**Kick-off: extra battery module for our 500 VA / 400 W UPS**

Customers with network cabinets need to ride out longer mains failures than the UPS alone can cover. We need a rack/tower battery module that mounts in a 19-inch cabinet or stands on the floor beside the UPS. Volume: 1,000 a year.

- **Electrical:** 24 V, at least 16 Ah, sealed lead-acid, in a battery size that any dealer stocks. The UPS draws up to 22 A and floats at 27.0 to 27.6 V. One connection goes to the UPS and one to the next module, both in the two-pole 50 A genderless housing of our UPS cable (48 x 36 x 16 mm). The module can be switched off and protects its own wiring.
- **Rack:** IEC 60297, 2U. Face at most 482.6 x 88.1 mm, M6 holes 465.1 x 76.2 mm apart, body under 450 mm wide. Hung from the front posts alone, it stays within its 88.9 mm space. At most 50 mm ahead of the posts, and 450 mm deep with cables plugged in.
- **Floor:** at most 230 mm wide; stays up when tilted 15 degrees.
- **Battery change:** from the front, in the rack, with other equipment directly above and below and the UPS running. One person, one cross-head screwdriver, no lift over 15 kg. Nothing heavy may slide out by accident.
- **Mass:** at most 22 kg, with everything for both uses.
- **Surroundings:** indoors, 5 to 40 °C, silent. Battery gas escapes unaided. No opening admits a 12.5 mm probe.
- **Transport:** shocks of 3 g in any direction.
- **Cost:** €230 ex works with batteries; special tooling €10,000 at most.

We have laser, turret punch, press brakes, machining, welding, powder coating and an assembly hall. Suppliers cover mouldings, castings, extrusions, turned parts, plating, die-cut goods and harnesses.

**Design reasoning**

**Which batteries lie flat in 2U**

The batteries set the layout. Two 12 V 18 Ah blocks would give the capacity with the least wiring, but that common size is 77 mm thick. The floor, tray, lid and guides need about 13 mm around a battery, so the stack comes to 90 mm. The 12 V 9 Ah size, 151 x 94 x 65 mm, is stocked everywhere and lies on its side at 65 mm. Two in series make 24 V and two such strings in parallel make 18 Ah. One string alone falls short of 16.

Four in line are 604 mm long, against 450 allowed. Four abreast need 4 x 94 mm plus four 18 mm channels for tabs and wires. That is 448 mm before any wall, in a body that must stay under 450. So I use two rows of two, each row being one string. All tabs face left. With the right side down as a tower, they point up, and the valves with them.

**Getting 13 kg out of the front**

The batteries weigh 4 x 2.65 = 10.6 kg, and with tray, lid and wiring about 13 kg. One person may lift that, so a single tray will do. I put it in the middle so that both ears carry nearly alike.

Ball slides would run more smoothly, but this tray moves once every few years and the cost aim is tight. It slides on the case floor between two folded guides. Their ribs leave 0.4 mm at each side. Their lips reach over the tray's lid, because at 200 mm out the load hangs beyond the floor's front edge: 128 N x 33 mm / 137 mm is about 30 N upwards on the lips. There a tooth under each skirt of the lid meets a catch in the guide. Lifting the tray 2.6 mm frees it, and the lips leave 3.4 mm. At home a bump under each lip cuts that to 0.8 mm.

Two captive M3 screws clamp the tray's ears to the front frame. At 3 g the tray pulls with 13 x 29.43 = 383 N, or 191 N a screw. On 5 mm² that is only 38 MPa. M4 screws would need a second screwdriver: their recess is size 2, and that of the M3 screws in panel and lid is size 1. Backwards, the ears bear on the frame, with a stop 1.5 mm behind the tray as a second line.

**A front that needs no room below**

A panel hinged at the bottom would swing into a like module underneath. Mine comes straight off. Two forks sit on shoulder screws low on the sides, and two captive M3 screws, sunk into its face, clamp the panel to tabs of the frame. On top they would leave the face plain, but they would sit 30 mm ahead of the posts, and a unit directly above that stands out as far would cover them.

A connector pointing forwards needs 48 + 48 - 15 = 81 mm when mated, and I have 50 mm ahead of the posts. So the tray's connector lies across the front, 16 mm deep, and the panel's face stands 41 mm ahead of the posts. The same sum at the rear would fill the 450 mm before the cable bends. The two ports therefore face sideways out of a box 22 mm deep. A 17.5 mm rail breaker fits in that box on its side, lever up. Under a deep unit it is worked by feel. So the tray's connector and its plug are a make rated for plugging and unplugging under load, and the breaker can stay on while the batteries are changed.

**Current**

Plus runs from the tray through the 32 A breaker to both ports; minus runs straight to them. At 22 A the 6 mm² harness carries 3.7 A/mm². Parallel strings can feed each other's faults, so each has a 30 A fuse between its two batteries. If one string drops out, the other carries all 22 A: 73% of its fuse, 92% of its 24 A push-on receptacles and 5.5 A/mm² in its 4 mm² leads. Their heat over a whole discharge has to be tested at 40 °C.

**Hanging from two ears**

The centre of mass lies about 150 mm behind the posts. With the stands' weight left in, to be safe, that gives 193 N x 0.15 m = 29 Nm, or 14.5 Nm an ear. The ear's two M5 screws are 41.5 mm apart and see about 350 N each. They pass through the cover into nuts in the frame's cheek, and toothed washers grip the ear. I estimate 250 MPa at the ends of the ear's bend, too much for mild DC01, so the ears are 2 mm S355 bent to a 3 mm inside radius. One ear serves both sides, turned over. Its middle folds forward into a handle, splayed 5 degrees for finger room. At 12 degrees fingers would have more of it, but the two handles would span 489 mm, against 482.6 allowed.

**Sheet, and how it is made**

The thin sheet comes to about 0.8 m². In 2 mm instead of 1.2 mm it would add 0.8 x 0.8 x 7.85 = 5 kg and break the 22 kg limit. So the case is 1.2 mm DC01, powder coated. Tray and lid are 1.2 mm galvanised and left unpainted, since they slide.

The tooling limit rules out progressive dies and a moulded front. Pieces with formed features go to the turret punch: base, frame, guides, panel, tray and lid. It makes ribs, dimples, tapped collars, lanced lips and the half-shears that place frame and guides for spot welding. In return I keep flat metal round each form. Cover, port box, ears, breaker rail, tray stop and tower stops are laser cut and folded, which asks for flanges long enough for the brake. Insulating film and foam pads are cut on steel-rule dies.

Batteries, breaker, fuses, connectors, grommets, clips and fasteners are bought.

**Standing as a tower**

The ears come off for this, since they would reach below the feet. One of their screws then goes through the panel's right side, which is now underneath, into a tapped collar of the frame. Upright, no weight keeps the tray on its catches, and 13 kg could fall out. With the screw in, the panel opens only after the tower has been laid down. The batteries lie 8 mm off the middle, so on its 86 mm side alone the case tips at atan(35/220) = 9 degrees. Two stands, each of two equal stops bolted together, widen it to 205 mm. The feet bear out to 99.5 mm and the centre of mass is at most 241 mm up: atan(91.5/241) is about 21 degrees.

**Order of assembly**

1. Press nuts and studs into the sheet, weld guides, stop and frame to the base, mask and coat.
2. Fit grommets, shoulder screws, rail, breaker, ports and harness.
3. Put on cover, port box and ears.
4. Line the tray, wire the batteries on the bench, lower them in and screw down the lid.
5. Push the tray over its catches and screw it fast, plug in connector and earth, and fit the panel.
6. Bolt the tower stops together in pairs and pack them with the module.

**Check against the brief**

- *24 V, at least 16 Ah, stock batteries:* met, 18 Ah. The UPS's float puts 13.5 to 13.8 V on each battery, which suits sealed lead-acid.
- *22 A, switch, protection, two ports:* current, switch and ports are met by the ratings; tripping is to be tested. Protection is missed for a short across one battery alone, which bypasses its string's fuse. Each string needs a second fuse, so that every battery has one close to its tab; room in the channel has to be worked out. Nothing on the module shows a lost string; whether it needs a lamp for that has to be asked of the buyer.
- *Rack face and holes:* the holes, the 86 mm height and 481.5 mm over the handles are met. The flange's 482.6 mm leaves nothing for coat and tolerance, so the ears must be cut narrower.
- *Body under 450 mm:* met, 440 behind the posts.
- *Hung within 88.9 mm:* missed. I estimate 1.2 mm of sag, and the M6 slots give another 0.3, with 1.45 mm free below. Play in the ear's M5 holes can drop the rear by 0.3 x 340 / 41.5 = 2.5 mm more. The ears must be thicker, as the brief rules out support rails, and pegged square to the case. The sag is then to be tested.
- *50 mm ahead of the posts:* met, 41.
- *450 mm deep:* met, 391, with the plugs leaving sideways.
- *Floor width and tilt:* met, 205 mm and about 21 degrees sideways. Front to back it holds with a stand at least 241 x tan 15° = 65 mm either side of the centre of mass. The tower must be laid flat on its base to draw its tray; on its cover the catches don't hold.
- *Change from the front between neighbours:* met. The screws of panel and tray face forward, and the breaker at the rear stays on.
- *One person, one screwdriver, 15 kg:* met in the rack: four screws free the tray of about 13 kg, and four more its lid, all M3 with a size 1 recess. The M5 screw under the tower's panel takes a size 2.
- *No sliding out by accident:* met in the rack while the tray is screwed fast, and in the upright tower while the screw under its panel is in. If the owner leaves that screw out, only the tray's own two screws hold the 13 kg. So the catches must be sprung, to hold in any position. The catches, which hold the drawn tray, are to be tested with a hard pull.
- *22 kg:* met, 19.7 with the stands.
- *Silent, gas escapes, 12.5 mm probe:* met. There is no fan, air passes from front slots to rear vents, and the vents are 8.5 mm square. For the gas, IEC 62485-2 asks 28 x 0.05 x 12 x 8 x 18 / 1000 = 2.4 cm², and the rear vents have 36 x 0.72 = 26.
- *5 to 40 °C:* to be tested at full load.
- *3 g:* to be tested.
- *€230 and €10,000:* not costed; quotes and shop times have to be added up before release. Stock batteries, plain sliding guides, shared left and right pieces and the absence of press dies serve them.

**Open points**

The model that follows doesn't have these changes yet.

- *Holding up release:* the second fuse in each string, thicker and narrower ears with pegs, and sprung catches.

design.py (build123d, millimetres) builds the pieces and their assembly, and ends with product, the parts list, where each made piece names the folder of its shop programs. Its other words: bodies: what moves as one, the first standing still; joins: how the copies of a body hold; joints: a tree, each at 0 in the pose drawn; after: joints that move first; holds_by: the pair that keeps a setting, or hand, or load; flexible: thin and springy; stops: copies that meet at the end of a range; cables: drawn only; order: each copy with the way it comes from, and how far; show: about six seconds of the product at work; stands: false if it is held, hung or bolted down; mounted: what a wall, door or bench holds; comes_out: pulls right out; beside: lies by the product; yearly: how many are made in a year; spec: the ratings, loads, sizes and flows of such a product; tools: tool points with their payload. Part 1 of 2:

FILE: design.py
"""2U rack/tower UPS battery module, 24 V 18 Ah. The origin lies under the middle of the front face."""
from math import cos, radians, tan
from build123d import *

# Sheet: every bend has an inside radius of one thickness, except in the ears
T, HEAVY, RAIL_T = 1.2, 2, 1.5
MID, BEND, ROUND = T / 2, 2 * T, 4  # middle of the sheet, outside radius of a bend, punched corners
CLEAR = {3: 3.6, 4: 4.8, 5: 5.3}  # screw holes, with room for the coat; those in the ears are bare and close
COLLAR = 1.1  # tapped: with the sheet 2.3 of thread
CLINCH = {3: (4.2, 6.3, 1.5), 4: (5.4, 7.9, 2), 5: (6.4, 8.7, 2)}  # hole, body, height
PAN = {3: (5.6, 2.4), 4: (8, 3.1), 5: (9.5, 3.7)}  # ISO 7045 heads
NUT = {3: (5.5, 4), 4: (7, 5)}  # ISO 10511
WASHER, TOOTHED = 0.8, 1

# Case
SIDE, HEIGHT, DEPTH = 220, 86, 370
CASE_Y, WALL_Y = 22.5, DEPTH - T  # front edge of the cover, outside of the rear wall
SEAM_Z, SEAM_GAP, RIM = 13, 1, 6.5
VENT, VENT_PITCH, VENT_X, VENT_Z = 8.5, 11, 161, 42
COVER_SCREW_X, COVER_SCREW_Z, COVER_TAB = 213, (21, 78.5), 9.2
EARTH_X, EARTH_Z = 204, 8.5
FRAME_Y, FLANGE, OPENING_Z = 38.5, 13, 77.5
FRAME_VENT_X, FEED_X, FRAME_EARTH_X, FRAME_EARTH_Z = 153, 201, -195, 20
PEG_D, PEG_H, PEG_IN, PEG_X, PEG_Y = 4, 0.6, 8.5, 175, 120  # half-shears that place guides and frame for welding

# Front panel
PANEL_X, PANEL_Y, PANEL_WAIST = SIDE + 1, CASE_Y - 1, 18
SLOTS, SLOT_PITCH, SLOT_W, SLOT_DOWN, SLOT_BACK = 67, 6, 3, 6, 12
WAIST_X, CENTRE_TAB = 201.5, 8
PIVOT_Y, PIVOT_Z, LUG, LUG_END, SHOULDER_D, SHOULDER_L = 28.5, 7, 11, 32.5, 5, 3
LOCK_X, LOCK_Z, DIMPLE_D, DIMPLE_H = 209.5, 67, 7.5, 2.4
LOCK_TAB_Y, CHEEK_TOP, LOCK_L, RETAINER = 8, 75.6, 9, (5, 7, 3.8)  # retainer: hole, body, bore

# Ears: EIA-310 / IEC 60297, 2U
RACK_W, RACK_HOLES, RACK_SLOT = 482.6, (465.1, 76.2), (11, 6.6)
EAR_Y, EAR_R = 39, 1.5 * HEAVY
EAR_TAB, EAR_SCREW_Y, EAR_HOLES = 59, 30, (24.5, -17)
WAIST_Z, LOBE_Z = 21, 32  # from the middle: the flange widens between these
ARM_X, SPLAY, NECK_L, NECK_H, ARM_FULL = 237, 5, 14, 23, 20  # lengths along the arm, from its root
GRIP_Y, GRIP_X, GRIP_H, GRIP_R = 3.5, 229, 64, 5
WINDOW_TIP, WINDOW_FULL, WINDOW_H, WINDOW_IN_GRIP = 22, 27, 44, 5

# Port box, on the rear wall
BOX_X, BOX_Z, BOX_W, BOX_H, BOX_D, BOX_FOOT, BOX_NOTCH = -14, 39, 214, 74, 22, 14, 63
BOX_SCREWS = (232, 55)
HOUSING, HOUSING_LAP, HOUSING_HOLES, POLES = (48, 36, 16), 15, (22, 41), 16  # two-pole 50 A connector
PORT_X = BOX_W / 2 + BOX_FOOT
BREAKER, BREAKER_NOSE, BREAKER_SHOULDER, BREAKER_TERMINAL = (81, 17.5, 68), 45, 50, 22  # DIN 43880
BREAKER_Z, LEVER_Z, LEVER_L, THROW = 4, 64, 11, 56
RAIL_W, RAIL_UP, RAIL_SCREW_X, RAIL_SCREW_Z = 35, 4, 32, 60  # the rims of an IEC 60715 rail 35 x 1.5, as a flat tongue
OVAL, OVAL_X, OVAL_Z = (38, 20), 57, 36  # the harness sweeps through these holes aslant

# Tray, batteries and wiring
BATTERY, BLADE, TERMINAL_PITCH, TERMINAL_Y = (94, 151, 65), (8, 6.35, 0.8), 45, 52  # lying on its side; 6.3 tabs
BLADE_UP, RECEPTACLE, PINCH = 3.6, (22, 9.5, 5), 0.04
CHANNEL, PLAY, LINER_T = 18, 0.8, 0.5  # batteries vary by 1
ROW = BATTERY[0] + 2 * PLAY  # each row has its channel on its left, which is the top of the tower
PAD, PAD_X, PAD_SQUEEZE = (20, 100, 6), (-83, 100), 2
TRAY_X, TRAY_L = CHANNEL + ROW + T, 2 * BATTERY[1] + 3 * PLAY
TRAY_Y, TRAY_END = FRAME_Y + TRAY_L / 2, FRAME_Y + TRAY_L + T
BATTERY_Z = 2 * T + LINER_T + BATTERY[2] / 2
LID_Z = BATTERY_Z + BATTERY[2] / 2 + PAD[2] - PAD_SQUEEZE + LINER_T
TRAY_Z, SKIRT_Z = LID_Z - DIMPLE_H, LID_Z - 15  # the lid stands on its dimples
LID_X, SKIRT_END, LID_SCREW_X, LID_SCREW_Y, LID_HOLE = TRAY_X + 2 * T, TRAY_END - 18, 98, TRAY_L / 2 + 8.5, 4.2
DIVIDER_L, FLOOR_LIP, LID_LIP, DIVIDER_Y = 28, 7.5, 10.5, (-42, 10)  # from the middle of a battery, clear of its tabs
LIP_X, LIP_Y, LIP_DOWN, HEM = 72, 4, 18, 5  # the lip ends short of the connector
TRAY_SCREW_X, TRAY_SCREW_Z, TRAY_EAR, FERRULE_D, FERRULE_H, CAPTIVE_L, FLOAT = 128.5, 62, (9, 30), 7.9, 7, 7, 0.5
PLUG_X, PLUG_Z, TAB_X, TAB_L, GROMMET_D = 127, 37, -92, 20, 12
GUIDE_GAP, GUIDE_PLAY, GUIDE_LIP, GUIDE_FLANGE, STOP_W, STOP_H = 4, 0.4, 17, 17, 100, 25
GUIDE_X = TRAY_X + GUIDE_GAP
RIB_L, RIB_W, RIB_Z, BUMP_D, BUMP_IN = 272, 4, (17, 42), 3, 9.5
CATCH_Y, CATCH_L, CATCH_UP, TOOTH_L, TOOTH_RAMP = 60, 12, 2.6, 5, 14  # CATCH_UP: the lift that frees the tray
CATCH_Z, CATCH_REACH, LIP_Z = SKIRT_Z - 1, GUIDE_GAP - 2 * GUIDE_PLAY, LID_Z + T + CATCH_UP + 2 * GUIDE_PLAY
HARNESS_D, LEAD_D, EARTH_D, LAY = 4.4, 3.9, 3.5, 2.3  # wires of 6, 4 and 2.5 mm2; their offset in a pair
FUSE_HOLDER, FUSE_Y = (13, 36, 24), -20  # from the middle of a battery
CLIP_D, CLIP_T, CLIP_SCREW, CLIP_X, CLIP_Y = 8, 1.2, 12, 180, (215, 285)

# Tower stops
STAND_GAP, STAND_W, STAND_H, STAND_DEPTH, STAND_SEAT = HEIGHT + 1, 205, 104, 40, 21
STAND_TOE, STAND_KNEE, STAND_TOP = 20, 72, 16
FINGER_L, FINGER_W, FINGER_Y, STAND_STUD = 76, 14, 8, 24

# Moves of a battery swap: degrees for screws, mm for the rest
UNLOCK, UNDO = 8 * 360, 11 * 360
TAKE_OFF, UNPLUG, UNEARTH, DRAW = 260, 27, 15, 200

X, Y, Z = Vector(1, 0, 0), Vector(0, 1, 0), Vector(0, 0, 1)
BOTH = (-1, 1)
UP, DOWN = (Align.CENTER, Align.CENTER, Align.MIN), (Align.CENTER, Align.CENTER, Align.MAX)

# Places that two pieces share
COVER_SCREWS = [Vector(s * COVER_SCREW_X, WALL_Y, COVER_SCREW_Z[0]) for s in BOTH] + [Vector(0, WALL_Y, COVER_SCREW_Z[1])]
BOX_HOLES = [Vector(BOX_X + s * BOX_SCREWS[0] / 2, WALL_Y, BOX_Z + u * BOX_SCREWS[1] / 2) for s in BOTH for u in BOTH]
PORT_HOLES = [Vector(BOX_X + s * (PORT_X - x), WALL_Y, BOX_Z) for s in BOTH for x in HOUSING_HOLES]
RAIL_HOLES = [Vector(BOX_X + s * RAIL_SCREW_X, WALL_Y, RAIL_SCREW_Z) for s in BOTH]
WALL_COLLARS = [p - Y * T for p in COVER_SCREWS + BOX_HOLES + PORT_HOLES + RAIL_HOLES]
WALL_OVALS, FRAME_OVAL = [Vector(BOX_X + s * OVAL_X, WALL_Y, OVAL_Z) for s in BOTH], Vector(FEED_X, FRAME_Y, PLUG_Z)
WALL_EARTH, FRAME_EARTH = Vector(EARTH_X, WALL_Y, EARTH_Z), Vector(FRAME_EARTH_X, FRAME_Y, FRAME_EARTH_Z)
FRAME_PEGS = [Vector(s * PEG_X, FRAME_Y + T - PEG_IN, T) for s in BOTH]
PEGS = FRAME_PEGS + [Vector(s * (GUIDE_X + PEG_IN), TRAY_Y + e * PEG_Y, T) for s in BOTH for e in BOTH]
EAR_SCREWS = [(s, Vector(s * SIDE, EAR_SCREW_Y, HEIGHT / 2 + z)) for s in BOTH for z in EAR_HOLES]
PIVOTS = [(s, Vector(s * (SIDE - T), PIVOT_Y, PIVOT_Z)) for s in BOTH]
LOCKS = [Vector(s * LOCK_X, 0, LOCK_Z) for s in BOTH]
TOWER_LOCK = Vector(SIDE, 12, HEIGHT / 2)  # in the tower, a screw of the ears bars the panel from below
TRAY_SCREWS = [Vector(s * TRAY_SCREW_X, FRAME_Y - T, TRAY_SCREW_Z) for s in BOTH]
LID_SCREWS = [Vector(s * LID_SCREW_X, TRAY_Y + e * LID_SCREW_Y, TRAY_Z) for e in BOTH for s in BOTH]
PLUG_STUDS = [Vector(PLUG_X - x, FRAME_Y, PLUG_Z) for x in HOUSING_HOLES]
TAB_STUD = Vector(TAB_X, FRAME_Y, FRAME_EARTH_Z)
CLIP_STUDS = [Vector(CLIP_X + CLIP_SCREW, y, 0) for y in CLIP_Y]
FACES, MIDDLES = (PLAY - ROW, CHANNEL + PLAY), [e * (BATTERY[1] + PLAY) / 2 for e in BOTH]  # a row is a string
CELLS = [Vector(x, TRAY_Y + y, BATTERY_Z) for x in FACES for y in MIDDLES]
DIVIDERS = [(x, s, middle + y) for x, s in ((-ROW, 1), (0, -1), (CHANNEL, 1)) for middle in MIDDLES for y in DIVIDER_Y]  # s: the side of the battery
TRAY_GROMMETS = [Vector(x - PLAY - CHANNEL / 2, FRAME_Y - T, BATTERY_Z) for x in FACES]


def at(point, way):
    """A place whose z axis points that way."""
    return Plane(point, z_dir=way).location


def strip(plane, middle, span, t=T, r=None):
    """Adds bent sheet: its middle line is drawn in the plane, and it runs over span along the third axis."""
    along, points = Vector(*map(abs, plane.z_dir)), [Vector(p) for p in middle]
    with BuildSketch(Plane(along * span[0], plane.x_dir, plane.z_dir)) as section:
        for side in (Side.LEFT, Side.RIGHT):
            with BuildLine():
                start = points[0]
                for corner, onward in zip(points[1:], points[2:]):
                    a, b = (corner - start).normalized(), (onward - corner).normalized()
                    setback = ((r or t) + t / 2) * tan(radians(a.get_angle(b) / 2))
                    leg = Line(start, corner - a * setback)
                    start = TangentArc(leg @ 1, corner + b * setback, tangent=a) @ 1
                Line(start, points[-1])
                offset(amount=t / 2, side=side)
            make_face()
    extrude(section.sketch, amount=span[1] - span[0], dir=along)


def block(x, y, z, mode=Mode.ADD):
    with Locations((sum(x) / 2, sum(y) / 2, sum(z) / 2)):
        Box(abs(x[1] - x[0]), abs(y[1] - y[0]), abs(z[1] - z[0]), mode=mode)


def holes(points, way, d):
    with Locations([at(p, way) for p in points]):
        Cylinder(d / 2, 4 * T, mode=Mode.SUBTRACT)


def collars(points, way, d=3):
    with Locations([at(p, way) for p in points]):
        Cylinder((d + T) / 2, COLLAR, align=UP)
    holes(points, way, d)


def oval(plane, length, width, high, mode=Mode.ADD, taper=0):
    """A prism with round ends, which stands on the plane; a round one if length and width are alike."""
    with BuildSketch(plane) as section:
        SlotOverall(length, width) if length > width else Circle(width / 2)
    extrude(section.sketch, amount=high, taper=taper, mode=mode)


def emboss(plane, length, width, high):
    """Raises a flat top of that size out of the face of the sheet that lies in the plane."""
    for level, mode in ((0, Mode.ADD), (-T, Mode.SUBTRACT)):
        oval(plane.offset(level), length + 2 * high, width + 2 * high, high, mode, taper=45)


def vents(x, y, z, columns, rows):
    with Locations(Plane((x, y, z), X, -Y)):
        with GridLocations(VENT_PITCH, VENT_PITCH, columns, rows):
            Box(VENT, VENT, 4 * T, mode=Mode.SUBTRACT)


def dividers(z, way, high):
    """Lips, lanced out of the sheet, which keep the batteries out of the two channels."""
    for x, s, y in DIVIDERS:
        span = (TRAY_Y + y - DIVIDER_L / 2, TRAY_Y + y + DIVIDER_L / 2)
        block((x, x + s * high), span, (z, z - way * T), Mode.SUBTRACT)
        block((x, x - s * T), span, (z, z + way * high))


def make_base():
    x, z = SIDE - MID, SEAM_Z - MID
    with BuildPart() as base:
        strip(Plane.XZ, [(SIDE - RIM, z), (x, z), (x, MID), (0, MID)], (FRAME_Y + 2, WALL_Y - BEND))
        block((SIDE - T, SIDE), (WALL_Y - BEND, DEPTH), (BEND, SEAM_Z - BEND))  # closes the rear corner
        mirror(about=Plane.YZ)
        strip(Plane.YZ, [(PANEL_Y + 2, MID), (WALL_Y - MID, MID), (WALL_Y - MID, HEIGHT - BEND)], (BEND - SIDE, SIDE - BEND))
        for s in BOTH:
            vents(BOX_X + s * VENT_X, WALL_Y, VENT_Z, 3, 6)
        for p in WALL_OVALS:
            oval(Plane(p, Z, -Y), *OVAL, T, Mode.SUBTRACT)
        for p in PEGS:
            oval(Plane(p), PEG_D, PEG_D, PEG_H)
            oval(Plane(p - Z * T), PEG_D, PEG_D, PEG_H, Mode.SUBTRACT)
        holes([WALL_EARTH], Y, CLINCH[4][0])
        holes(CLIP_STUDS, Z, 4)
        collars(WALL_COLLARS, -Y)
    return base.part


def make_frame():
    """Its cheeks reach forward into the corners of the front panel: they centre and stop it, and carry the tabs for its screws."""
    y, x, front, tab = FRAME_Y + MID, SIDE - T - MID, FRAME_Y - FLANGE, LOCK_TAB_Y + MID
    with BuildPart() as frame:
        strip(Plane.XY, [(0, y), (x, y), (x, T)], (T + BEND, CHEEK_TOP))
        block((SIDE - BEND, SIDE - T), (CASE_Y, FRAME_Y - T), (T, T + BEND))
        strip(Plane.YZ, [(y, VENT_Z), (y, HEIGHT - T - MID), (front, HEIGHT - T - MID)], (0, WAIST_X - 4.5))  # carries the cover
        strip(Plane.YZ, [(y, VENT_Z), (y, T + MID), (front, T + MID)], (GUIDE_X, SIDE - T - BEND))  # foot
        block((SIDE - 2 * BEND, SIDE), (0, LOCK_TAB_Y + BEND), (LOCK_Z - 9, HEIGHT), Mode.SUBTRACT)  # room and relief for the tab
        strip(Plane.XY, [(x, front), (x, tab), (WAIST_X + 0.5, tab)], (LOCK_Z - 8, CHEEK_TOP))
        block((0, GUIDE_X), (front, FRAME_Y + T), (0, OPENING_Z), Mode.SUBTRACT)
        vents(FRAME_VENT_X, FRAME_Y, VENT_Z, 3, 5)
        mirror(about=Plane.YZ)
        holes([p - X * s * T for s, p in EAR_SCREWS], X, CLINCH[5][0])
        holes([p + Y * tab for p in LOCKS], Y, CLINCH[3][0])
        holes([p + Y * T for p in TRAY_SCREWS], Y, CLEAR[3] + 2 * FLOAT)
        holes([FRAME_EARTH], Y, CLINCH[4][0])
        holes(FRAME_PEGS, Z, PEG_D + 0.5)
        oval(Plane(FRAME_OVAL, Z, Y), *OVAL, T, Mode.SUBTRACT)
        for s, p in PIVOTS:
            collars([p - X * s * T], X * -s, 4)
        collars([TOWER_LOCK - X * BEND], -X, 5)
    return frame.part.fix()


def make_guide():
    """The same piece left and right. Two ribs lead the tray in, centre it and take its side load; the lip keeps it from tipping,
    and a bump under the lip holds it down at home. The flange that stands in front takes the tray's screw."""
    top, end, catch = LIP_Z + T, TRAY_L / 2 - T, (TRAY_Y - CATCH_Y, TRAY_Y - CATCH_Y + CATCH_L)
    with BuildPart() as guide:
        strip(Plane.XZ, [(T + FLANGE, T + MID), (MID, T + MID), (MID, top - MID), (-GUIDE_LIP, top - MID)], (0, end - BEND))
        strip(Plane.XY, [(MID, 0), (MID, end - MID), (GUIDE_FLANGE, end - MID)], (T + BEND, top - BEND))
        holes([(TRAY_SCREW_X - GUIDE_X, end, TRAY_SCREW_Z)], Y, CLINCH[3][0])
        oval(Plane((PEG_IN, PEG_Y, T), Y, Z), PEG_D + 2, PEG_D + 0.3, T, Mode.SUBTRACT)
        block((0, T), catch, (CATCH_Z, CATCH_Z + CATCH_REACH), Mode.SUBTRACT)
        block((-CATCH_REACH, 0), catch, (CATCH_Z - T, CATCH_Z))  # lanced catch for the lid's tooth
        mirror(about=Plane.XZ)
        for z in RIB_Z:
            emboss(Plane((0, 0, z), Y, -X), RIB_L, RIB_W, GUIDE_GAP - GUIDE_PLAY)
        emboss(Plane((-BUMP_IN, 0, LIP_Z), X, -Z), BUMP_D, BUMP_D, CATCH_UP)
    return guide.part.fix()


def make_tray_stop():
    with BuildPart() as stop:
        strip(Plane.YZ, [(MID, STOP_H), (MID, MID), (T + FLANGE, MID)], (-STOP_W / 2, STOP_W / 2))
    return stop.part


def make_cover():
    x, top, low, rear = SIDE - MID, HEIGHT - MID, SEAM_Z + SEAM_GAP, DEPTH - MID
    with BuildPart() as cover:
        strip(Plane.XZ, [(0, top), (x, top), (x, low + BEND)], (CASE_Y, DEPTH - BEND))
        strip(Plane.XZ, [(x, VENT_Z), (x, low + MID), (SIDE - RIM, low + MID)], (FRAME_Y + 2, WALL_Y - BEND - 2))
        strip(Plane.YZ, [(FRAME_Y, top), (CASE_Y - 1.5 * T, top), (CASE_Y - 1.5 * T, HEIGHT - RIM)], (CENTRE_TAB / 2 + 1.5, WAIST_X - 1.5))
        strip(Plane.YZ, [(TRAY_END, top), (rear, top), (rear, HEIGHT - RIM)], (0, SIDE - RIM - 0.5))
        strip(Plane.XY, [(x, TRAY_END), (x, rear), (SIDE - RIM, rear)], (low + BEND, HEIGHT - BEND))
        with BuildSketch(Plane.XZ.offset(-DEPTH)) as tabs:
            with Locations([(p.X, p.Z) for p in COVER_SCREWS[1:]]):
                Rectangle(COVER_TAB, COVER_TAB)
            fillet(tabs.vertices().group_by(Axis.X)[2] + tabs.vertices().group_by(Axis.Y)[2], ROUND)
        extrude(amount=T)
        mirror(about=Plane.YZ)
        holes(COVER_SCREWS, Y, CLEAR[3])
        holes([p for s, p in EAR_SCREWS], X, CLEAR[5] + 1.2)
    return cover.part.fix()


def make_front_panel():
    """Its lugs are forks on the shoulders of the pivot screws, so that it comes off straight forward, within its own 2U."""
    x, flat = PANEL_X - MID, PANEL_X - BEND
    with BuildPart() as panel:
        strip(Plane.YZ, [(PANEL_Y, MID), (MID, MID), (MID, HEIGHT - MID), (PANEL_Y, HEIGHT - MID)], (0, flat))
        strip(Plane.XY, [(0, MID), (x, MID), (x, PANEL_Y)], (BEND, HEIGHT - BEND))
        with BuildSketch(Plane.YZ.offset(PANEL_X)) as end:
            with Locations((BEND, PIVOT_Z - LUG / 2)):
                Rectangle(LUG_END - BEND, LUG, align=Align.MIN)
                Rectangle(PANEL_Y - BEND, HEIGHT - T - 0.2 - (PIVOT_Z - LUG / 2), align=Align.MIN)
            with Locations((PIVOT_Y - SHOULDER_D / 2 - 1, PIVOT_Z)):
                Rectangle(LUG, SHOULDER_D + 0.8, align=(Align.MIN, Align.CENTER), mode=Mode.SUBTRACT)  # under the screw's head
            fillet(end.vertices().group_by(Axis.X)[-1], 1)
        extrude(amount=-T)
        block((CENTRE_TAB / 2, WAIST_X), (PANEL_WAIST, PANEL_Y), (HEIGHT - T, HEIGHT), Mode.SUBTRACT)
        block((0, WAIST_X), (PANEL_WAIST, PANEL_Y), (0, T), Mode.SUBTRACT)
        emboss(Plane(LOCKS[1] + Y * T, X, Y), DIMPLE_D, DIMPLE_D, DIMPLE_H)
        holes([LOCKS[1] + Y * DIMPLE_H], Y, RETAINER[0])
        mirror(about=Plane.YZ)
        with Locations(Plane((0, 0, HEIGHT / 2), X, -Y)):
            with GridLocations(SLOT_PITCH, HEIGHT, SLOTS, 2):
                Box(SLOT_W, 2 * SLOT_DOWN, 2 * SLOT_BACK, mode=Mode.SUBTRACT)
        holes([TOWER_LOCK], X, CLEAR[5] + 1.2)
    return panel.part.fix()

def make_ear():
    """The same piece left and right, turned over; z = 0 is its middle."""
    flange_y, grip_y, tab_x = EAR_Y + HEAVY / 2, GRIP_Y + HEAVY / 2, SIDE + HEAVY / 2
    arm = Plane((ARM_X, flange_y, 0), Vector(tan(radians(SPLAY)), -1), Vector(-1, -tan(radians(SPLAY))))
    arm_l = (flange_y - grip_y) / cos(radians(SPLAY))
    root, neck, shoulder, corner = [arm.origin + arm.x_dir * s for s in (0, NECK_L, ARM_FULL, arm_l)]
    inner, waist = SIDE + HEAVY + EAR_R, ARM_X - (EAR_R + HEAVY / 2) * tan(radians(45 - SPLAY / 2))
    with BuildPart() as ear:
        with BuildSketch(Plane.XZ.offset(-EAR_Y)) as flange:
            Polygon((inner, 0), (waist, 0), (waist, WAIST_Z), (RACK_W / 2, LOBE_Z), (RACK_W / 2, HEIGHT / 2), (inner, HEIGHT / 2), align=None)
            fillet(flange.vertices().filter_by_position(Axis.Y, WAIST_Z - 1, HEIGHT), HEAVY)
            with Locations((RACK_HOLES[0] / 2, RACK_HOLES[1] / 2)):
                SlotOverall(*RACK_SLOT, mode=Mode.SUBTRACT)
        extrude(amount=-HEAVY)
        strip(Plane.XY, [(tab_x, CASE_Y), (tab_x, flange_y), (waist, flange_y)], (0, EAR_TAB / 2), HEAVY, EAR_R)
        strip(Plane.XY, [(inner, flange_y), root, neck], (0, NECK_H / 2), HEAVY, EAR_R)
        strip(Plane.XY, [shoulder, corner, (GRIP_X, grip_y)], (0, GRIP_H / 2), HEAVY, EAR_R)
        fillet(ear.edges().filter_by(Axis.Y).filter_by_position(Axis.Y, 0, CASE_Y).group_by(Axis.X)[0].sort_by(Axis.Z)[-1], GRIP_R)
        with BuildSketch(arm):
            Polygon((NECK_L, 0), (ARM_FULL, 0), (ARM_FULL, GRIP_H / 2), (NECK_L, NECK_H / 2), align=None)
        extrude(amount=HEAVY / 2, both=True)
        with BuildSketch(arm):  # the window runs right through the front bend
            Polygon((WINDOW_TIP, 0), (arm_l, 0), (arm_l, WINDOW_H / 2), (WINDOW_FULL, WINDOW_H / 2), align=None)
        extrude(amount=HEAVY, both=True, mode=Mode.SUBTRACT)
        block((corner.X - WINDOW_IN_GRIP, corner.X + HEAVY), (0, GRIP_Y + 3 * HEAVY), (0, WINDOW_H / 2), Mode.SUBTRACT)
        holes([(tab_x, EAR_SCREW_Y, abs(z)) for z in EAR_HOLES], X, CLEAR[5])
        mirror(about=Plane.XY)
    return ear.part


def make_port_box():
    """y = 0 lies on the rear wall."""
    x, y, z, notch, nose = BOX_W / 2 - MID, BOX_D - MID, BOX_H / 2 - MID, BOX_NOTCH / 2 - 2, BREAKER_NOSE / 2 + 1
    with BuildPart() as box:
        strip(Plane.XY, [(0, y), (x, y), (x, MID), (PORT_X, MID)], (BEND - BOX_H / 2, BOX_H / 2 - BEND))
        fillet(box.edges().filter_by(Axis.Y).group_by(Axis.X)[-1], ROUND)
        strip(Plane.YZ, [(0.5, -z), (y, -z), (y, z), (0.5, z)], (0, BOX_W / 2 - BEND))
        block((x - BEND, PORT_X), (0, HOUSING[2] + 0.5), (-HOUSING[1] / 2 - 0.6, HOUSING[1] / 2 + 0.6), Mode.SUBTRACT)
        block((0, BOX_NOTCH / 2), (0, BOX_D), (BOX_H / 2 - BEND, BOX_H / 2), Mode.SUBTRACT)  # for the breaker's lever
        strip(Plane.XZ, [(BOX_NOTCH, z), (notch, z), (nose, z - notch + nose)], (0.5, BOX_D - BEND))  # flap over the breaker's terminal
        holes([(BOX_SCREWS[0] / 2, 0, u * BOX_SCREWS[1] / 2) for u in BOTH], Y, CLEAR[3] + 0.4)
        mirror(about=Plane.YZ)
    return box.part.fix()


def make_breaker_rail():
    """The plate and the back of the port box are the breaker's end stops."""
    low = BREAKER_Z + RAIL_UP
    with BuildPart() as rail:
        with BuildSketch(Plane.XZ):
            with Locations((0, low + 2 * RAIL_T)):
                RectangleRounded(2 * RAIL_SCREW_X + 12, RAIL_SCREW_Z + 6 - low - 2 * RAIL_T, ROUND, align=UP[1:])
        extrude(amount=-RAIL_T)
        strip(Plane.YZ, [(RAIL_T / 2, RAIL_SCREW_Z), (RAIL_T / 2, low + RAIL_T / 2), (BREAKER[1] + RAIL_T, low + RAIL_T / 2)], (-RAIL_W / 2, RAIL_W / 2), RAIL_T)
        holes([(s * RAIL_SCREW_X, 0, RAIL_SCREW_Z) for s in BOTH], Y, CLEAR[3])
    return rail.part


def make_tray():
    """Fingers hook behind the hemmed rim of its front lip. Its ears are folded out of the side walls, which take the batteries' thrust."""
    x, low, top, lip, front, rear = TRAY_X - MID, T + MID, TRAY_Z - MID, LIP_Y + MID, FRAME_Y - MID, TRAY_END - MID
    edge, hem = FRAME_Y - T - FLANGE, TRAY_Z - LIP_DOWN + BEND
    with BuildPart() as tray:
        strip(Plane.YZ, [(edge, top), (front, top), (front, low), (rear, low), (rear, top), (TRAY_END + FLANGE, top)], (0, TRAY_X - BEND))
        strip(Plane.YZ, [(lip, hem), (lip, top), (edge, top)], (0, LIP_X))
        with BuildSketch(Plane.YZ):
            with Locations((LIP_Y + BEND, hem)):
                Circle(BEND)
                Circle(T, mode=Mode.SUBTRACT)
                Rectangle(2 * BEND, BEND, align=UP[1:], mode=Mode.SUBTRACT)
            with Locations((LIP_Y + BEND + T, hem)):
                Rectangle(T, HEM, align=Align.MIN)
        extrude(amount=LIP_X)
        strip(Plane.XZ, [(0, low), (x, low), (x, TRAY_Z)], (FRAME_Y + BEND, TRAY_END - BEND))
        block((TRAY_X - T, TRAY_X), (TRAY_END - BEND, TRAY_END), (T + BEND, TRAY_Z))  # the rear wall props the side walls
        block((TRAY_X - BEND, TRAY_X - T - 0.4), (TRAY_END - T, TRAY_END), (T + BEND, TRAY_Z - BEND))
        strip(Plane.XY, [(x, TRAY_Y), (x, front), (TRAY_SCREW_X + TRAY_EAR[0], front)], (TRAY_Z - TRAY_EAR[1], TRAY_Z))
        fillet(tray.edges().filter_by(Axis.Y).group_by(Axis.X)[-1], ROUND)
        mirror(about=Plane.YZ)
        dividers(2 * T, 1, FLOOR_LIP)
        collars([p - Z * T for p in LID_SCREWS], -Z)
        holes(TRAY_SCREWS, Y, FERRULE_D)
        holes(TRAY_GROMMETS, Y, GROMMET_D)
        holes(PLUG_STUDS, Y, 3)
        holes([TAB_STUD], Y, 4)
    return tray.part.fix()


def make_tray_lid():
    """A tooth under each skirt stops the drawn tray at the guide's catch, until it is lifted over; going in, the tooth rides up by its ramp."""
    x, top, tooth, tip = LID_X - MID, LID_Z + MID, CATCH_Y + DRAW, CATCH_Z - CATCH_UP
    with BuildPart() as lid:
        with BuildSketch(Plane.XY.offset(LID_Z)):
            with Locations((0, TRAY_Y)):
                RectangleRounded(2 * (LID_X - BEND), 2 * LID_SCREW_Y + 18, ROUND)
        extrude(amount=T)
        strip(Plane.XZ, [(-x, SKIRT_Z), (-x, top), (x, top), (x, SKIRT_Z)], (FRAME_Y + 2, SKIRT_END))
        with BuildSketch([Plane.YZ.offset(s * x) for s in BOTH]):
            Polygon((tooth, SKIRT_Z), (tooth, tip), (tooth + TOOTH_L, tip), (tooth + TOOTH_L + TOOTH_RAMP, SKIRT_Z), align=None)
        extrude(amount=MID, both=True)
        dividers(LID_Z, -1, LID_LIP)
        for p in LID_SCREWS:
            emboss(Plane(p + Z * DIMPLE_H, X, -Z), DIMPLE_D, DIMPLE_D, DIMPLE_H)
        holes(LID_SCREWS, Z, LID_HOLE)
    return lid.part


def make_liner():  # insulates floor and lid
    with BuildPart() as liner:
        with BuildSketch():
            RectangleRounded(2 * (TRAY_X - BEND - PLAY), TRAY_L - 2 * (T + PLAY), ROUND)
            with Locations([(x - s * MID, y) for x, s, y in DIVIDERS]):
                RectangleRounded(T + 2 * PLAY, DIVIDER_L + 2 * PLAY, 1, mode=Mode.SUBTRACT)
        extrude(amount=LINER_T)
    return liner.part


def make_wall_liner():  # insulates the wall that the left row's tabs face
    with BuildPart() as liner:
        with BuildSketch():
            RectangleRounded(BATTERY[2] - 2 * T, TRAY_L - 4 * BEND, ROUND)
        extrude(amount=LINER_T)
    return liner.part


def make_pad():
    with BuildPart() as pad:
        with BuildSketch():
            RectangleRounded(PAD[0], PAD[1], ROUND)
        extrude(amount=PAD[2])
    return pad.part


def make_tower_stop():
    """Upright, with x = 0 in the middle of the stand. Its high finger lies on the low finger of its partner."""
    web, toe, y = STAND_GAP / 2 + HEAVY / 2, STAND_W / 2, STAND_DEPTH / 2 - HEAVY / 2
    root, heel, top = web + 1.5 * HEAVY, STAND_SEAT + HEAVY, STAND_GAP / 2 + STAND_TOP
    with BuildPart() as stop:
        strip(Plane.XY, [(web, 0), (web, y), (root + 1, y)], (heel, STAND_H), HEAVY)
        with BuildSketch(Plane.XZ.offset(-y)) as wing:
            Polygon((root, 0), (toe, 0), (toe, STAND_TOE), (top, STAND_KNEE), (top, STAND_H), (root, STAND_H), align=None)
            for z, radius in ((0, 3), (STAND_TOE, 8), (STAND_KNEE, 40)):
                fillet(wing.vertices().filter_by_position(Axis.Y, z - 0.1, z + 0.1), radius)
            fillet(wing.vertices().group_by(Axis.Y)[-1].sort_by(Axis.X)[-1], 6)
        extrude(amount=HEAVY / 2, both=True)
        mirror(about=Plane.XZ)
        for y, z in ((FINGER_Y, STAND_SEAT - HEAVY / 2), (-FINGER_Y, STAND_SEAT - 1.5 * HEAVY)):
            strip(Plane.XZ, [(web, STAND_KNEE), (web, z), (web - FINGER_L, z)], (y - FINGER_W / 2, y + FINGER_W / 2), HEAVY)
        holes([(STAND_STUD, FINGER_Y, STAND_SEAT)], Z, 4)
        with BuildSketch(Plane.XY.offset(STAND_SEAT - HEAVY)):  # the partner's stud slides in, until the stand fits the case
            SlotArc(Edge.make_line((2 - STAND_STUD, -FINGER_Y), (web - FINGER_L, -FINGER_Y)), CLEAR[4])
        extrude(amount=-HEAVY, mode=Mode.SUBTRACT)
    return stop.part


# Bought parts

def make_battery():
    """On its side; the terminals stand out to -x from x = 0, and point to -y."""
    with BuildPart() as battery:
        Box(*BATTERY, align=(Align.MIN, Align.CENTER, Align.CENTER))
        fillet(battery.edges(), 2)
        for u in BOTH:
            z, root = (u * TERMINAL_PITCH / 2 - BLADE[1] / 2, u * TERMINAL_PITCH / 2 + BLADE[1] / 2), TERMINAL_Y + BLADE[0] + 1
            block((0, -BLADE_UP - BLADE[2]), (root, root + 4), z)
            block((-BLADE_UP, -BLADE_UP - BLADE[2]), (TERMINAL_Y, root), z)
    return battery.part


def make_receptacle():
    """The tip of the tab lies at the origin, and the wire leaves along +x."""
    with BuildPart() as receptacle:
        with Locations((RECEPTACLE[0] / 2 - BLADE[0], 0)):
            Box(*RECEPTACLE)
        fillet(receptacle.edges().filter_by(Axis.X), 1.5)
        Box(BLADE[0], BLADE[1], BLADE[2] - PINCH, align=(Align.MAX, Align.CENTER, Align.CENTER), mode=Mode.SUBTRACT)
    return receptacle.part


def make_fuse_holder():
    """With its fuse under the cap; both leads leave along +y."""
    with BuildPart() as holder:
        Box(*FUSE_HOLDER)
        fillet(holder.edges().filter_by(Axis.Y), 3)
    return holder.part


def make_cable_clip():
    """The cable runs along y, and the stud stands at the origin."""
    with BuildPart() as clip:
        with BuildSketch(Plane.XZ):
            with Locations((-CLIP_SCREW, 0)):
                Rectangle(CLIP_SCREW + 5, 2 * CLIP_T, align=Align.MIN)
            with Locations((-CLIP_SCREW, CLIP_D / 2 + CLIP_T)):
                Circle(CLIP_D / 2 + CLIP_T)
                Circle(CLIP_D / 2, mode=Mode.SUBTRACT)
        extrude(amount=5, both=True)
        fillet(clip.edges().filter_by(Axis.Z).group_by(Axis.X)[-1], 4)
        Hole(2.2)
    return clip.part


def make_earth_tab():
    with BuildPart() as tab:
        strip(Plane.XZ, [(0, BLADE[2] / 2), (6, BLADE[2] / 2), (10, BLADE_UP + BLADE[2] / 2), (TAB_L, BLADE_UP + BLADE[2] / 2)], (-BLADE[1] / 2, BLADE[1] / 2), BLADE[2])
        Cylinder(4.25, BLADE[2], align=UP)
        Hole(2.15)
    return tab.part


def make_ring_terminal():
    with BuildPart() as ring:
        Cylinder(4.25, BLADE[2], align=UP)
        block((0, 8), (-1.7, 1.7), (0, BLADE[2]))
        with Locations(at((7, 0, 2.45), X)):
            Cylinder(2.45, 11.3, align=UP)
        Hole(2.15)
    return ring.part


def make_connector():
    """Genderless: the hood of one half slips over the tongue of the other. The mouth is at x = 0."""
    length, w, h = HOUSING
    with BuildPart() as housing:
        Box(*HOUSING, align=(Align.MIN, Align.CENTER, Align.CENTER))
        fillet(housing.edges().filter_by(Axis.X), 1.5)
        with BuildSketch(Plane.YZ):
            Rectangle(w, h / 2, align=(Align.CENTER, Align.MAX))
            Rectangle(w - 3.2, h - 3.2)
            Rectangle(w - 3.2, h / 2 - 1.6, align=(Align.CENTER, Align.MAX), mode=Mode.SUBTRACT)
            with GridLocations(POLES, 0, 2, 1):
                Rectangle(12, h - 7)
        extrude(amount=HOUSING_LAP, mode=Mode.SUBTRACT)
        with BuildSketch(Plane.YZ.offset(length)):
            with GridLocations(POLES, 0, 2, 1):
                RectangleRounded(11, 11, 2)  # wire entries
        extrude(amount=-5, mode=Mode.SUBTRACT)
        with Locations([(x, 0) for x in HOUSING_HOLES]):
            Hole(1.8)
    return housing.part


def make_port_cap():  # for the port that stays empty
    w, h = HOUSING[1:]
    with BuildPart() as cap:
        with BuildSketch(Plane.YZ):
            RectangleRounded(w, h, 1.5)
        extrude(amount=-1)
        with BuildSketch(Plane.YZ):
            Rectangle(w - 3, h / 2 - 1.5, align=UP[1:])
            with GridLocations(POLES, 0, 2, 1):
                Rectangle(12.2, h - 6.8)
        extrude(amount=HOUSING_LAP / 2)
    return cap.part


def make_breaker():
    length, w, h = BREAKER
    with BuildPart() as breaker:
        with BuildSketch(Plane.XZ):
            Rectangle(length, BREAKER_SHOULDER, align=UP[1:])
            Rectangle(BREAKER_NOSE, h, align=UP[1:])
            Rectangle(RAIL_W - 4, RAIL_UP, align=UP[1:], mode=Mode.SUBTRACT)
            with Locations((0, RAIL_UP)):
                Rectangle(RAIL_W, RAIL_T, align=UP[1:], mode=Mode.SUBTRACT)
        extrude(amount=w / 2, both=True)
        with Locations((0, 0, LEVER_Z)):
            Cylinder(7, w - 5, rotation=(90, 0, 0), mode=Mode.SUBTRACT)
        with Locations([(s * length / 2, 0, BREAKER_TERMINAL) for s in BOTH]):
            Box(10, 10, 10, mode=Mode.SUBTRACT)  # cage clamps
        holes([(s * (length / 2 - 8), 0, BREAKER_SHOULDER) for s in BOTH], Z, 7)
    return breaker.part


def make_breaker_lever():
    with BuildPart() as lever:
        with BuildSketch(Plane.XZ):
            Circle(6.9)
            RectangleRounded(5, LEVER_L, 1.5, align=UP[1:])
        extrude(amount=BREAKER[1] / 2 - 2.6, both=True)
    return lever.part


def make_grommet(length, width):
    """For a hole of that size."""
    with BuildPart() as grommet:
        for level in (0, -3.5):
            oval(Plane.XY.offset(level), length + 4, width + 4, 2)
        fillet(grommet.edges().filter_by(Axis.Z, reverse=True), 0.8)
        oval(Plane.XY, length, width, -1.5)
        oval(Plane.XY.offset(2), length - 4, width - 4, -5.5, Mode.SUBTRACT)
    return grommet.part


def make_screw(d, length):
    head, high = PAN[d]
    with BuildPart() as screw:
        Cylinder(head / 2, high, align=UP)
        fillet(screw.edges().group_by(Axis.Z)[-1], high / 2)
        Cylinder(d / 2, length, align=DOWN)
        with Locations((0, 0, high)):
            for angle in (0, 90):
                Box(d, d / 5, high, rotation=(0, 0, angle), mode=Mode.SUBTRACT)
    return screw.part


def make_pivot_screw():  # from the seat of its shoulder
    with BuildPart() as screw:
        with Locations((0, 0, SHOULDER_L)):
            Cylinder(4.25, 2.4, align=UP)
        fillet(screw.edges().group_by(Axis.Z)[-1], 0.8)
        Cylinder(SHOULDER_D / 2, SHOULDER_L, align=UP)
        Cylinder(2, 6, align=DOWN)
        with Locations((0, 0, SHOULDER_L + 2.4)):
            Box(9, 1.2, 2.4, mode=Mode.SUBTRACT)
    return screw.part


def make_retainer():  # from the seat of the screw's head; the undone screw springs up into it, and stays there
    hole, body, bore = RETAINER
    with BuildPart() as retainer:
        with Locations((0, 0, -T)):
            Cylinder(body / 2, LOCK_TAB_Y - DIMPLE_H - T, align=DOWN)
        chamfer(retainer.edges().group_by(Axis.Z)[0], 0.8)
        Cylinder(hole / 2, T, align=DOWN)
        Hole(bore / 2)
    return retainer.part


def make_ferrule():
    with BuildPart() as ferrule:
        Cylinder(5, FERRULE_H, align=UP)
        Cylinder(FERRULE_D / 2, 1, align=DOWN)
        Hole(1.5 + FLOAT)
    return ferrule.part


def make_captive_screw():
    with BuildPart() as screw:
        with Locations((0, 0, FERRULE_H)):
            Cylinder(6, 5, align=UP)
            chamfer(screw.edges().group_by(Axis.Z)[-1], 0.6)
            Cylinder(1.5, FERRULE_H + CAPTIVE_L, align=DOWN)
            chamfer(screw.edges().group_by(Axis.Z)[0], 0.6)
        with Locations((0, 0, FERRULE_H + 5)):
            for angle in (0, 90):
                Box(3, 0.6, 4, rotation=(0, 0, angle), mode=Mode.SUBTRACT)
    return screw.part


def make_clinch_nut(d):
    hole, body, high = CLINCH[d]
    with BuildPart() as nut:
        Cylinder(body / 2, high, align=UP)
        Cylinder(hole / 2, 0.9, align=DOWN)
        Hole(d / 2)
    return nut.part


def make_stud(d, length):
    with BuildPart() as stud:
        Cylinder(d / 2, length, align=UP)
    return stud.part


def make_lock_nut(d):
    with BuildPart() as nut:
        with BuildSketch():
            RegularPolygon(NUT[d][0] / 2, 6, major_radius=False)
            Circle(d / 2, mode=Mode.SUBTRACT)
        extrude(amount=NUT[d][1])
    return nut.part


def make_washer(outside, bore, thick):
    with BuildPart() as washer:
        Cylinder(outside / 2, thick, align=UP)
        Hole(bore / 2)
    return washer.part


# Where things stand
ON_WALL = Location((BOX_X, WALL_Y, 0))
BREAKER_AT = Vector(BOX_X, WALL_Y + 2 * RAIL_T + BREAKER[1] / 2, BREAKER_Z)
PORTS = [Plane((BOX_X + s * PORT_X, WALL_Y + HOUSING[2] / 2, BOX_Z), X * -s, -Y) for s in BOTH]
SOCKET = Plane((PLUG_X, FRAME_Y - T - HOUSING[2] / 2, PLUG_Z), -X, -Y)
PLUG = Plane(SOCKET.origin - X * HOUSING_LAP, X, Y)
TERMINALS = [Plane(p + Vector(-BLADE_UP - BLADE[2] / 2, TERMINAL_Y, u * TERMINAL_PITCH / 2), -Y, X) for p in CELLS for u in BOTH]  # minus below, plus above
EARTH_PLUG = Plane(TAB_STUD - Vector(TAB_L, T + BLADE_UP + BLADE[2] / 2), -X, -Y)
STANDS = [Location((s * SIDE / 2, DEPTH + 150, STAND_DEPTH / 2), (90, 0, 0)) for s in BOTH]
STOPS = [stand * Rot(Z=angle) for stand in STANDS for angle in (0, 180)]
STOP_STUDS = [stop * at((STAND_STUD, FINGER_Y, STAND_SEAT), -Z) for stop in STOPS]
FUSES = [p + Vector(-FUSE_HOLDER[0] / 2, FUSE_Y) for p in CELLS[::2]]
RING = Plane(FRAME_EARTH - Y * TOOTHED, X, -Y)

if __name__ == "__main__":
    guide, ear, stop, liner, pad = make_guide(), make_ear(), make_tower_stop(), make_liner(), make_pad()
    battery, receptacle, connector = make_battery(), make_receptacle(), make_connector()
    grommet, oval_grommet = make_grommet(GROMMET_D, GROMMET_D), make_grommet(*OVAL)
    m3x6, lock, m3x20, m4x8, m5x8 = make_screw(3, 6), make_screw(3, LOCK_L), make_screw(3, 20), make_screw(4, 8), make_screw(5, 8)
    clinch3, clinch4, clinch5, nut4, washer = make_clinch_nut(3), make_clinch_nut(4), make_clinch_nut(5), make_lock_nut(4), make_washer(9, 4.3, WASHER)
    toothed3, toothed4, toothed5 = make_washer(6, 3.2, TOOTHED), make_washer(8, 4.3, TOOTHED), make_washer(10, 5.3, TOOTHED)
    pivot, retainer, ferrule, captive = make_pivot_screw(), make_retainer(), make_ferrule(), make_captive_screw()
    assembly = Compound(children=[
        Location() * make_base(),  # Base-1
        at(WALL_EARTH - Y * T, -Y) * clinch4,  # Earth nut-1
        *[at(p, Z) * make_stud(4, 12) for p in CLIP_STUDS],  # Clip stud

        Location() * make_frame(),  # Front frame-1
        *[at(p - X * s * BEND, X * -s) * clinch5 for s, p in EAR_SCREWS],  # Ear nut
        at(FRAME_EARTH + Y * T, Y) * clinch4,  # Earth nut-2
        *[at(p + Y * (LOCK_TAB_Y + T), Y) * clinch3 for p in LOCKS],  # Panel nut
        *[Location((s * GUIDE_X, TRAY_Y, 0), (0, 0, 90 - 90 * s)) * guide for s in BOTH],  # Tray guide
        *[at(p + Y * 3 * T, Y) * clinch3 for p in TRAY_SCREWS],  # Guide nut
        Location((0, TRAY_END + 1.5, T)) * make_tray_stop(),  # Tray stop-1
        *[Plane(p, Z, Y).location * oval_grommet for p in WALL_OVALS],  # Oval grommet
        Plane(FRAME_OVAL, Z, -Y).location * oval_grommet,  # Oval grommet-3
        *[Location(p + Z * T) * make_cable_clip() for p in CLIP_STUDS],  # Cable clip
        *[at(p + Z * (T + 2 * CLIP_T), Z) * washer for p in CLIP_STUDS],  # Clip washer
        *[at(p + Z * (T + 2 * CLIP_T + WASHER), Z) * nut4 for p in CLIP_STUDS],  # Clip nut
        ON_WALL * make_breaker_rail(),  # Breaker rail-1
        *[at(p + Y * RAIL_T, Y) * m3x6 for p in RAIL_HOLES],  # Rail screw
        Location(BREAKER_AT) * make_breaker(),  # Breaker-1
        Location(BREAKER_AT + Z * LEVER_Z, (0, -THROW / 2, 0)) * make_breaker_lever(),  # Breaker lever-1
        *[p.location * connector for p in PORTS],  # Port connector
        *[at(p + Y * HOUSING[2], Y) * m3x20 for p in PORT_HOLES],  # Port screw
        PORTS[0].location * make_port_cap(),  # Port cap-1
        ON_WALL * Location(Z * BOX_Z) * make_port_box(),  # Port box-1
        *[at(p + Y * T, Y) * toothed3 for p in BOX_HOLES],  # Box washer
        *[at(p + Y * (T + TOOTHED), Y) * m3x6 for p in BOX_HOLES],  # Box screw
        at(WALL_EARTH, Y) * toothed4,  # Toothed washer-1
        at(WALL_EARTH + Y * TOOTHED, Y) * washer,  # Earth washer-1
        at(WALL_EARTH + Y * (TOOTHED + WASHER), Y) * m4x8,  # Earth screw-1
        at(FRAME_EARTH, -Y) * toothed4,  # Toothed washer-2
        RING.location * make_ring_terminal(),  # Ring terminal-1
        at(RING.origin - Y * BLADE[2], -Y) * m4x8,  # Earth screw-2
        Location() * make_cover(),  # Cover-1
        *[at(p + Y * T, Y) * toothed3 for p in COVER_SCREWS],  # Cover washer
        *[at(p + Y * (T + TOOTHED), Y) * m3x6 for p in COVER_SCREWS],  # Cover screw
        *[Location(Z * HEIGHT / 2, (0, 90 - 90 * s, 0)) * ear for s in BOTH],  # Ear
        *[at(p + X * s * HEAVY, X * s) * toothed5 for s, p in EAR_SCREWS],  # Ear washer
        *[at(p + X * s * (HEAVY + TOOTHED), X * s) * m5x8 for s, p in EAR_SCREWS],  # Ear screw
        Location() * make_front_panel(),  # Front panel-1
        *[at(p, X * s) * pivot for s, p in PIVOTS],  # Pivot screw
        *[at(p + Y * DIMPLE_H, -Y) * retainer for p in LOCKS],  # Lock retainer
        *[at(p + Y * DIMPLE_H, -Y) * lock for p in LOCKS],  # Lock screw
        Location() * make_tray(),  # Tray-1
        *[at(p, -Y) * ferrule for p in TRAY_SCREWS],  # Screw ferrule
        *[at(p, -Y) * captive for p in TRAY_SCREWS],  # Captive screw
        *[at(p, -Y) * grommet for p in TRAY_GROMMETS],  # Grommet
        *[at(p, -Y) * make_stud(3, 25) for p in PLUG_STUDS],  # Connector stud
        SOCKET.location * connector,  # Tray connector-1
        *[at(p - Y * (T + HOUSING[2]), -Y) * make_lock_nut(3) for p in PLUG_STUDS],  # Connector nut
        PLUG.location * connector,  # Harness plug-1
        at(TAB_STUD, -Y) * make_stud(4, 10),  # Earth stud-1
        Plane(TAB_STUD - Y * T, -X, -Y).location * make_earth_tab(),  # Earth tab-1
        at(TAB_STUD - Y * (T + BLADE[2]), -Y) * toothed4,  # Toothed washer-3
        at(TAB_STUD - Y * (T + BLADE[2] + TOOTHED), -Y) * nut4,  # Stud nut-1
        EARTH_PLUG.location * receptacle,  # Earth receptacle-1
        *[Location((0, TRAY_Y, z)) * liner for z in (2 * T, LID_Z - LINER_T)],  # Liner
        Plane((T - TRAY_X, TRAY_Y, BATTERY_Z + T), Z, X).location * make_wall_liner(),  # Wall liner-1
        *[Location(p) * battery for p in CELLS],  # Battery
        *[p.location * receptacle for p in TERMINALS],  # Receptacle
        *[Location(p) * make_fuse_holder() for p in FUSES],  # String fuse
        *[Location((x, TRAY_Y + y, LID_Z - LINER_T - PAD[2])) * pad for x in PAD_X for y in MIDDLES],  # Pad
        Location() * make_tray_lid(),  # Tray lid-1
        *[at(p + Z * T, Z) * m3x6 for p in LID_SCREWS],  # Lid screw
        *[p * stop for p in STOPS],  # Tower stop
        *[p * make_stud(4, 12) for p in STOP_STUDS],  # Stop stud
        *[p * Location(Z * 2 * HEAVY) * washer for p in STOP_STUDS],  # Stop washer
        *[p * Location(Z * (2 * HEAVY + WASHER)) * nut4 for p in STOP_STUDS],  # Stop nut
    ])


def copies(name, *numbers):
    return [f"{name}-{n}" for n in numbers]


def put(names, way, travel=30):
    return {"put": names, "from": list(way), "travel": travel}


def made(folder, material="steel DC01", finish="#2a2826 paint"):
    return {"folder": folder, "material": material, "finish": finish}


def wire(colour, d, *stations):
    return {"d": d, "finish": f"{colour} plastic", "through": [[body, list(p), list(way)] for body, p, way in stations]}


def pole(housing, z):
    """The crimp barrel of a connector's upper (1) or lower (-1) contact."""
    return housing.origin + housing.x_dir * (HOUSING[0] - 5) + Z * z * POLES / 2


def crimp(receptacle):
    return receptacle.origin + receptacle.x_dir * (RECEPTACLE[0] - BLADE[0])


def string(row):
    """The four leads of one row, with slack enough to wire each battery outside the tray and then lower it in."""
    link_low, plus, minus, link_high = map(crimp, TERMINALS[4 * row:4 * row + 4])
    fuse, hole, lay = FUSES[row] + Y * FUSE_HOLDER[1] / 2, TRAY_GROMMETS[row], -BOTH[row] * LAY

    def lane(x, y, z):
        return "tray", (FACES[row] - x, y, z), -Y

    def to_socket(z):
        under_grip = [("tray", (x, SOCKET.origin.Y + lay, PLUG_Z / 2 + z * LAY), X) for x in (-LIP_X / 2, CHANNEL) if x > hole.X + CHANNEL]
        return [*[("tray", hole + Vector(-z * LEAD_D / 2, y), -Y) for y in (5, 0)], ("tray", hole + Vector(20, -19, z * POLES / 2), X), *under_grip,
                *[("tray", pole(SOCKET, z) + Vector(x, lay), X) for x in (-10, 0)]]

    return [wire("red", LEAD_D, ("tray", plus, -Y), lane(15.5, fuse.Y + 8, 32), lane(15.5, fuse.Y - 28, 9), *to_socket(1)),
            wire("black", LEAD_D, ("tray", minus, -Y), lane(10.5, minus.Y - 70, 45), lane(10.5, plus.Y + 25, 18), lane(10.5, fuse.Y - 38, 18), *to_socket(-1)),
            wire("yellow", LEAD_D, ("tray", link_low, -Y), ("tray", fuse - Z * LEAD_D, -Y)),
            wire("yellow", LEAD_D, ("tray", link_high, -Y), lane(5, link_high.Y - 70, 12), lane(5, plus.Y + 15, 35), ("tray", fuse + Z * LEAD_D, -Y))]


def sweep(hole, start, way, end, onward):
    """Stations of a wire from the room behind the tray, out through a hole of the rear wall, to a terminal in the port box."""
    return [("case", (hole.X - way.X * SWEEP, start, end.Z), way), ("case", (hole.X, WALL_Y - 5, end.Z), Y), ("case", end, onward)]


def feed(colour, z, end, onward):
    """From the harness plug through the frame, round a service loop in the right bay, through two clips, and out through the rear wall."""
    lane, clip = FRAME_OVAL + Z * z * POLES / 2, Vector(CLIP_X + z * CLIP_D / 4, 0, T + CLIP_T + CLIP_D / 2)
    return wire(colour, HARNESS_D, ("plug", pole(PLUG, z), X), ("plug", pole(PLUG, z) + X * 8, X), ("case", lane, (X + 2 * Y).normalized()),
                ("case", lane + Vector(6, 30), Y), ("case", lane + Vector(-55, 90), Y), *[("case", clip + Y * (y + dy), Y) for y in CLIP_Y for dy in (-5, 5)],
                ("case", (GUIDE_X + 15, BEHIND, end.Z), -X), *sweep(WALL_OVALS[1], BEHIND, -X, end, onward))


SWEEP, BEHIND = 16, TRAY_END + 6  # bends of 3 wire diameters and more
LOAD, LINE = [BREAKER_AT + Vector(s * (BREAKER[0] / 2 - 5), 0, BREAKER_TERMINAL) for s in BOTH]
UNLOCKED = {"lock 1": UNLOCK, "lock 2": UNLOCK}
OPENED = UNLOCKED | {"panel": TAKE_OFF}
FREED = {"plug": UNPLUG, "earth": UNEARTH, "fix 1": UNDO, "fix 2": UNDO}
STAND_KIT = [c for name in ("Tower stop", "Stop stud", "Stop washer", "Stop nut") for c in copies(name, 1, 2, 3, 4)]
CONNECTOR = {"bought": "two-pole genderless battery connector 50 A 600 V", "material": "PC V0", "finish": "#d8d8d4 plastic", "grams": 28}
HOT_PLUG = CONNECTOR | {"bought": "two-pole genderless battery connector 50 A 600 V, rated for hot plugging at 50 A"}
PUSH_ON = {"bought": "insulated push-on receptacle 6.3 x 0.8, 2.5-6 mm2, 24 A", "material": "brass, tinned", "finish": "yellow plastic", "grams": 1.5}
MCB = {"bought": "DC circuit breaker, one pole, 32 A 60 V, for a 35 mm rail", "material": "PA6 V0", "finish": "black plastic"}
LOCK_WASHER = {"material": "spring steel", "finish": "zinc steel", "grams": 0.2}  # its teeth bite bare metal and earth the piece
CAPTIVE = {"bought": "floating captive panel screw M3, self-clinching, float 0.5", "material": "steel", "finish": "zinc steel", "grams": 4}
LOCK = {"bought": "sprung captive pan head screw M3 in a self-clinching retainer, float 0.4", "material": "steel", "finish": "zinc steel", "grams": 1}  # it earths the panel too
RUBBER = {"material": "rubber", "finish": "black rubber", "flexible": True}

product = {
    "name": "2U rack/tower UPS battery module 24 V 18 Ah",
    "yearly": 1000,
    "pieces": {
        "Base": made("base"), "Front frame": made("front_frame"), "Tray guide": made("tray_guide"), "Tray stop": made("tray_stop"),
        "Cover": made("cover"), "Front panel": made("front_panel"), "Port box": made("port_box"),
        "Ear": made("ear", "structural steel S355"), "Tower stop": made("tower_stop"),
        "Tray": made("tray", "galvanised steel DX51D", "zinc steel"), "Tray lid": made("tray_lid", "galvanised steel DX51D", "zinc steel"),
        "Breaker rail": made("breaker_rail", "galvanised steel DX51D", "zinc steel"),
        "Liner": made("liner", "PC V0", "white plastic"), "Wall liner": made("wall_liner", "PC V0", "white plastic"),
        "Pad": made("pad", "foam", "dark grey foam"),  # soft EPDM sponge
        "Battery": {"bought": "sealed lead-acid battery 12 V 9 Ah, 151 x 65 x 94, tabs 6.3", "material": "ABS", "finish": "#3a3d40 plastic", "grams": 2650},
        "Breaker": MCB | {"grams": 105}, "Breaker lever": MCB | {"grams": 3},
        "String fuse": {"bought": "in-line holder with blade fuse 30 A 32 V, leads 4 mm2", "material": "PA6 V0", "finish": "black plastic", "grams": 12},
        "Port connector": CONNECTOR, "Tray connector": HOT_PLUG, "Harness plug": HOT_PLUG,
        "Port cap": RUBBER | {"bought": "push-in dust cap for a two-pole 50 A connector", "grams": 3},
        "Receptacle": PUSH_ON, "Earth receptacle": PUSH_ON,
        "Earth tab": {"bought": "cranked blade terminal 6.3 x 0.8 for M4", "material": "brass, tinned", "finish": "tin", "grams": 1},
        "Ring terminal": {"bought": "crimp ring terminal M4, 1.5-2.5 mm2", "material": "copper, tinned", "finish": "tin", "grams": 0.8},
        "Grommet": RUBBER | {"bought": "rubber grommet for a 12 mm hole, 12 x 8, 1.5 mm panel", "grams": 0.9},
        "Oval grommet": RUBBER | {"bought": "oval rubber grommet for a hole of 38 x 20, 1.5 mm panel", "grams": 2.5},
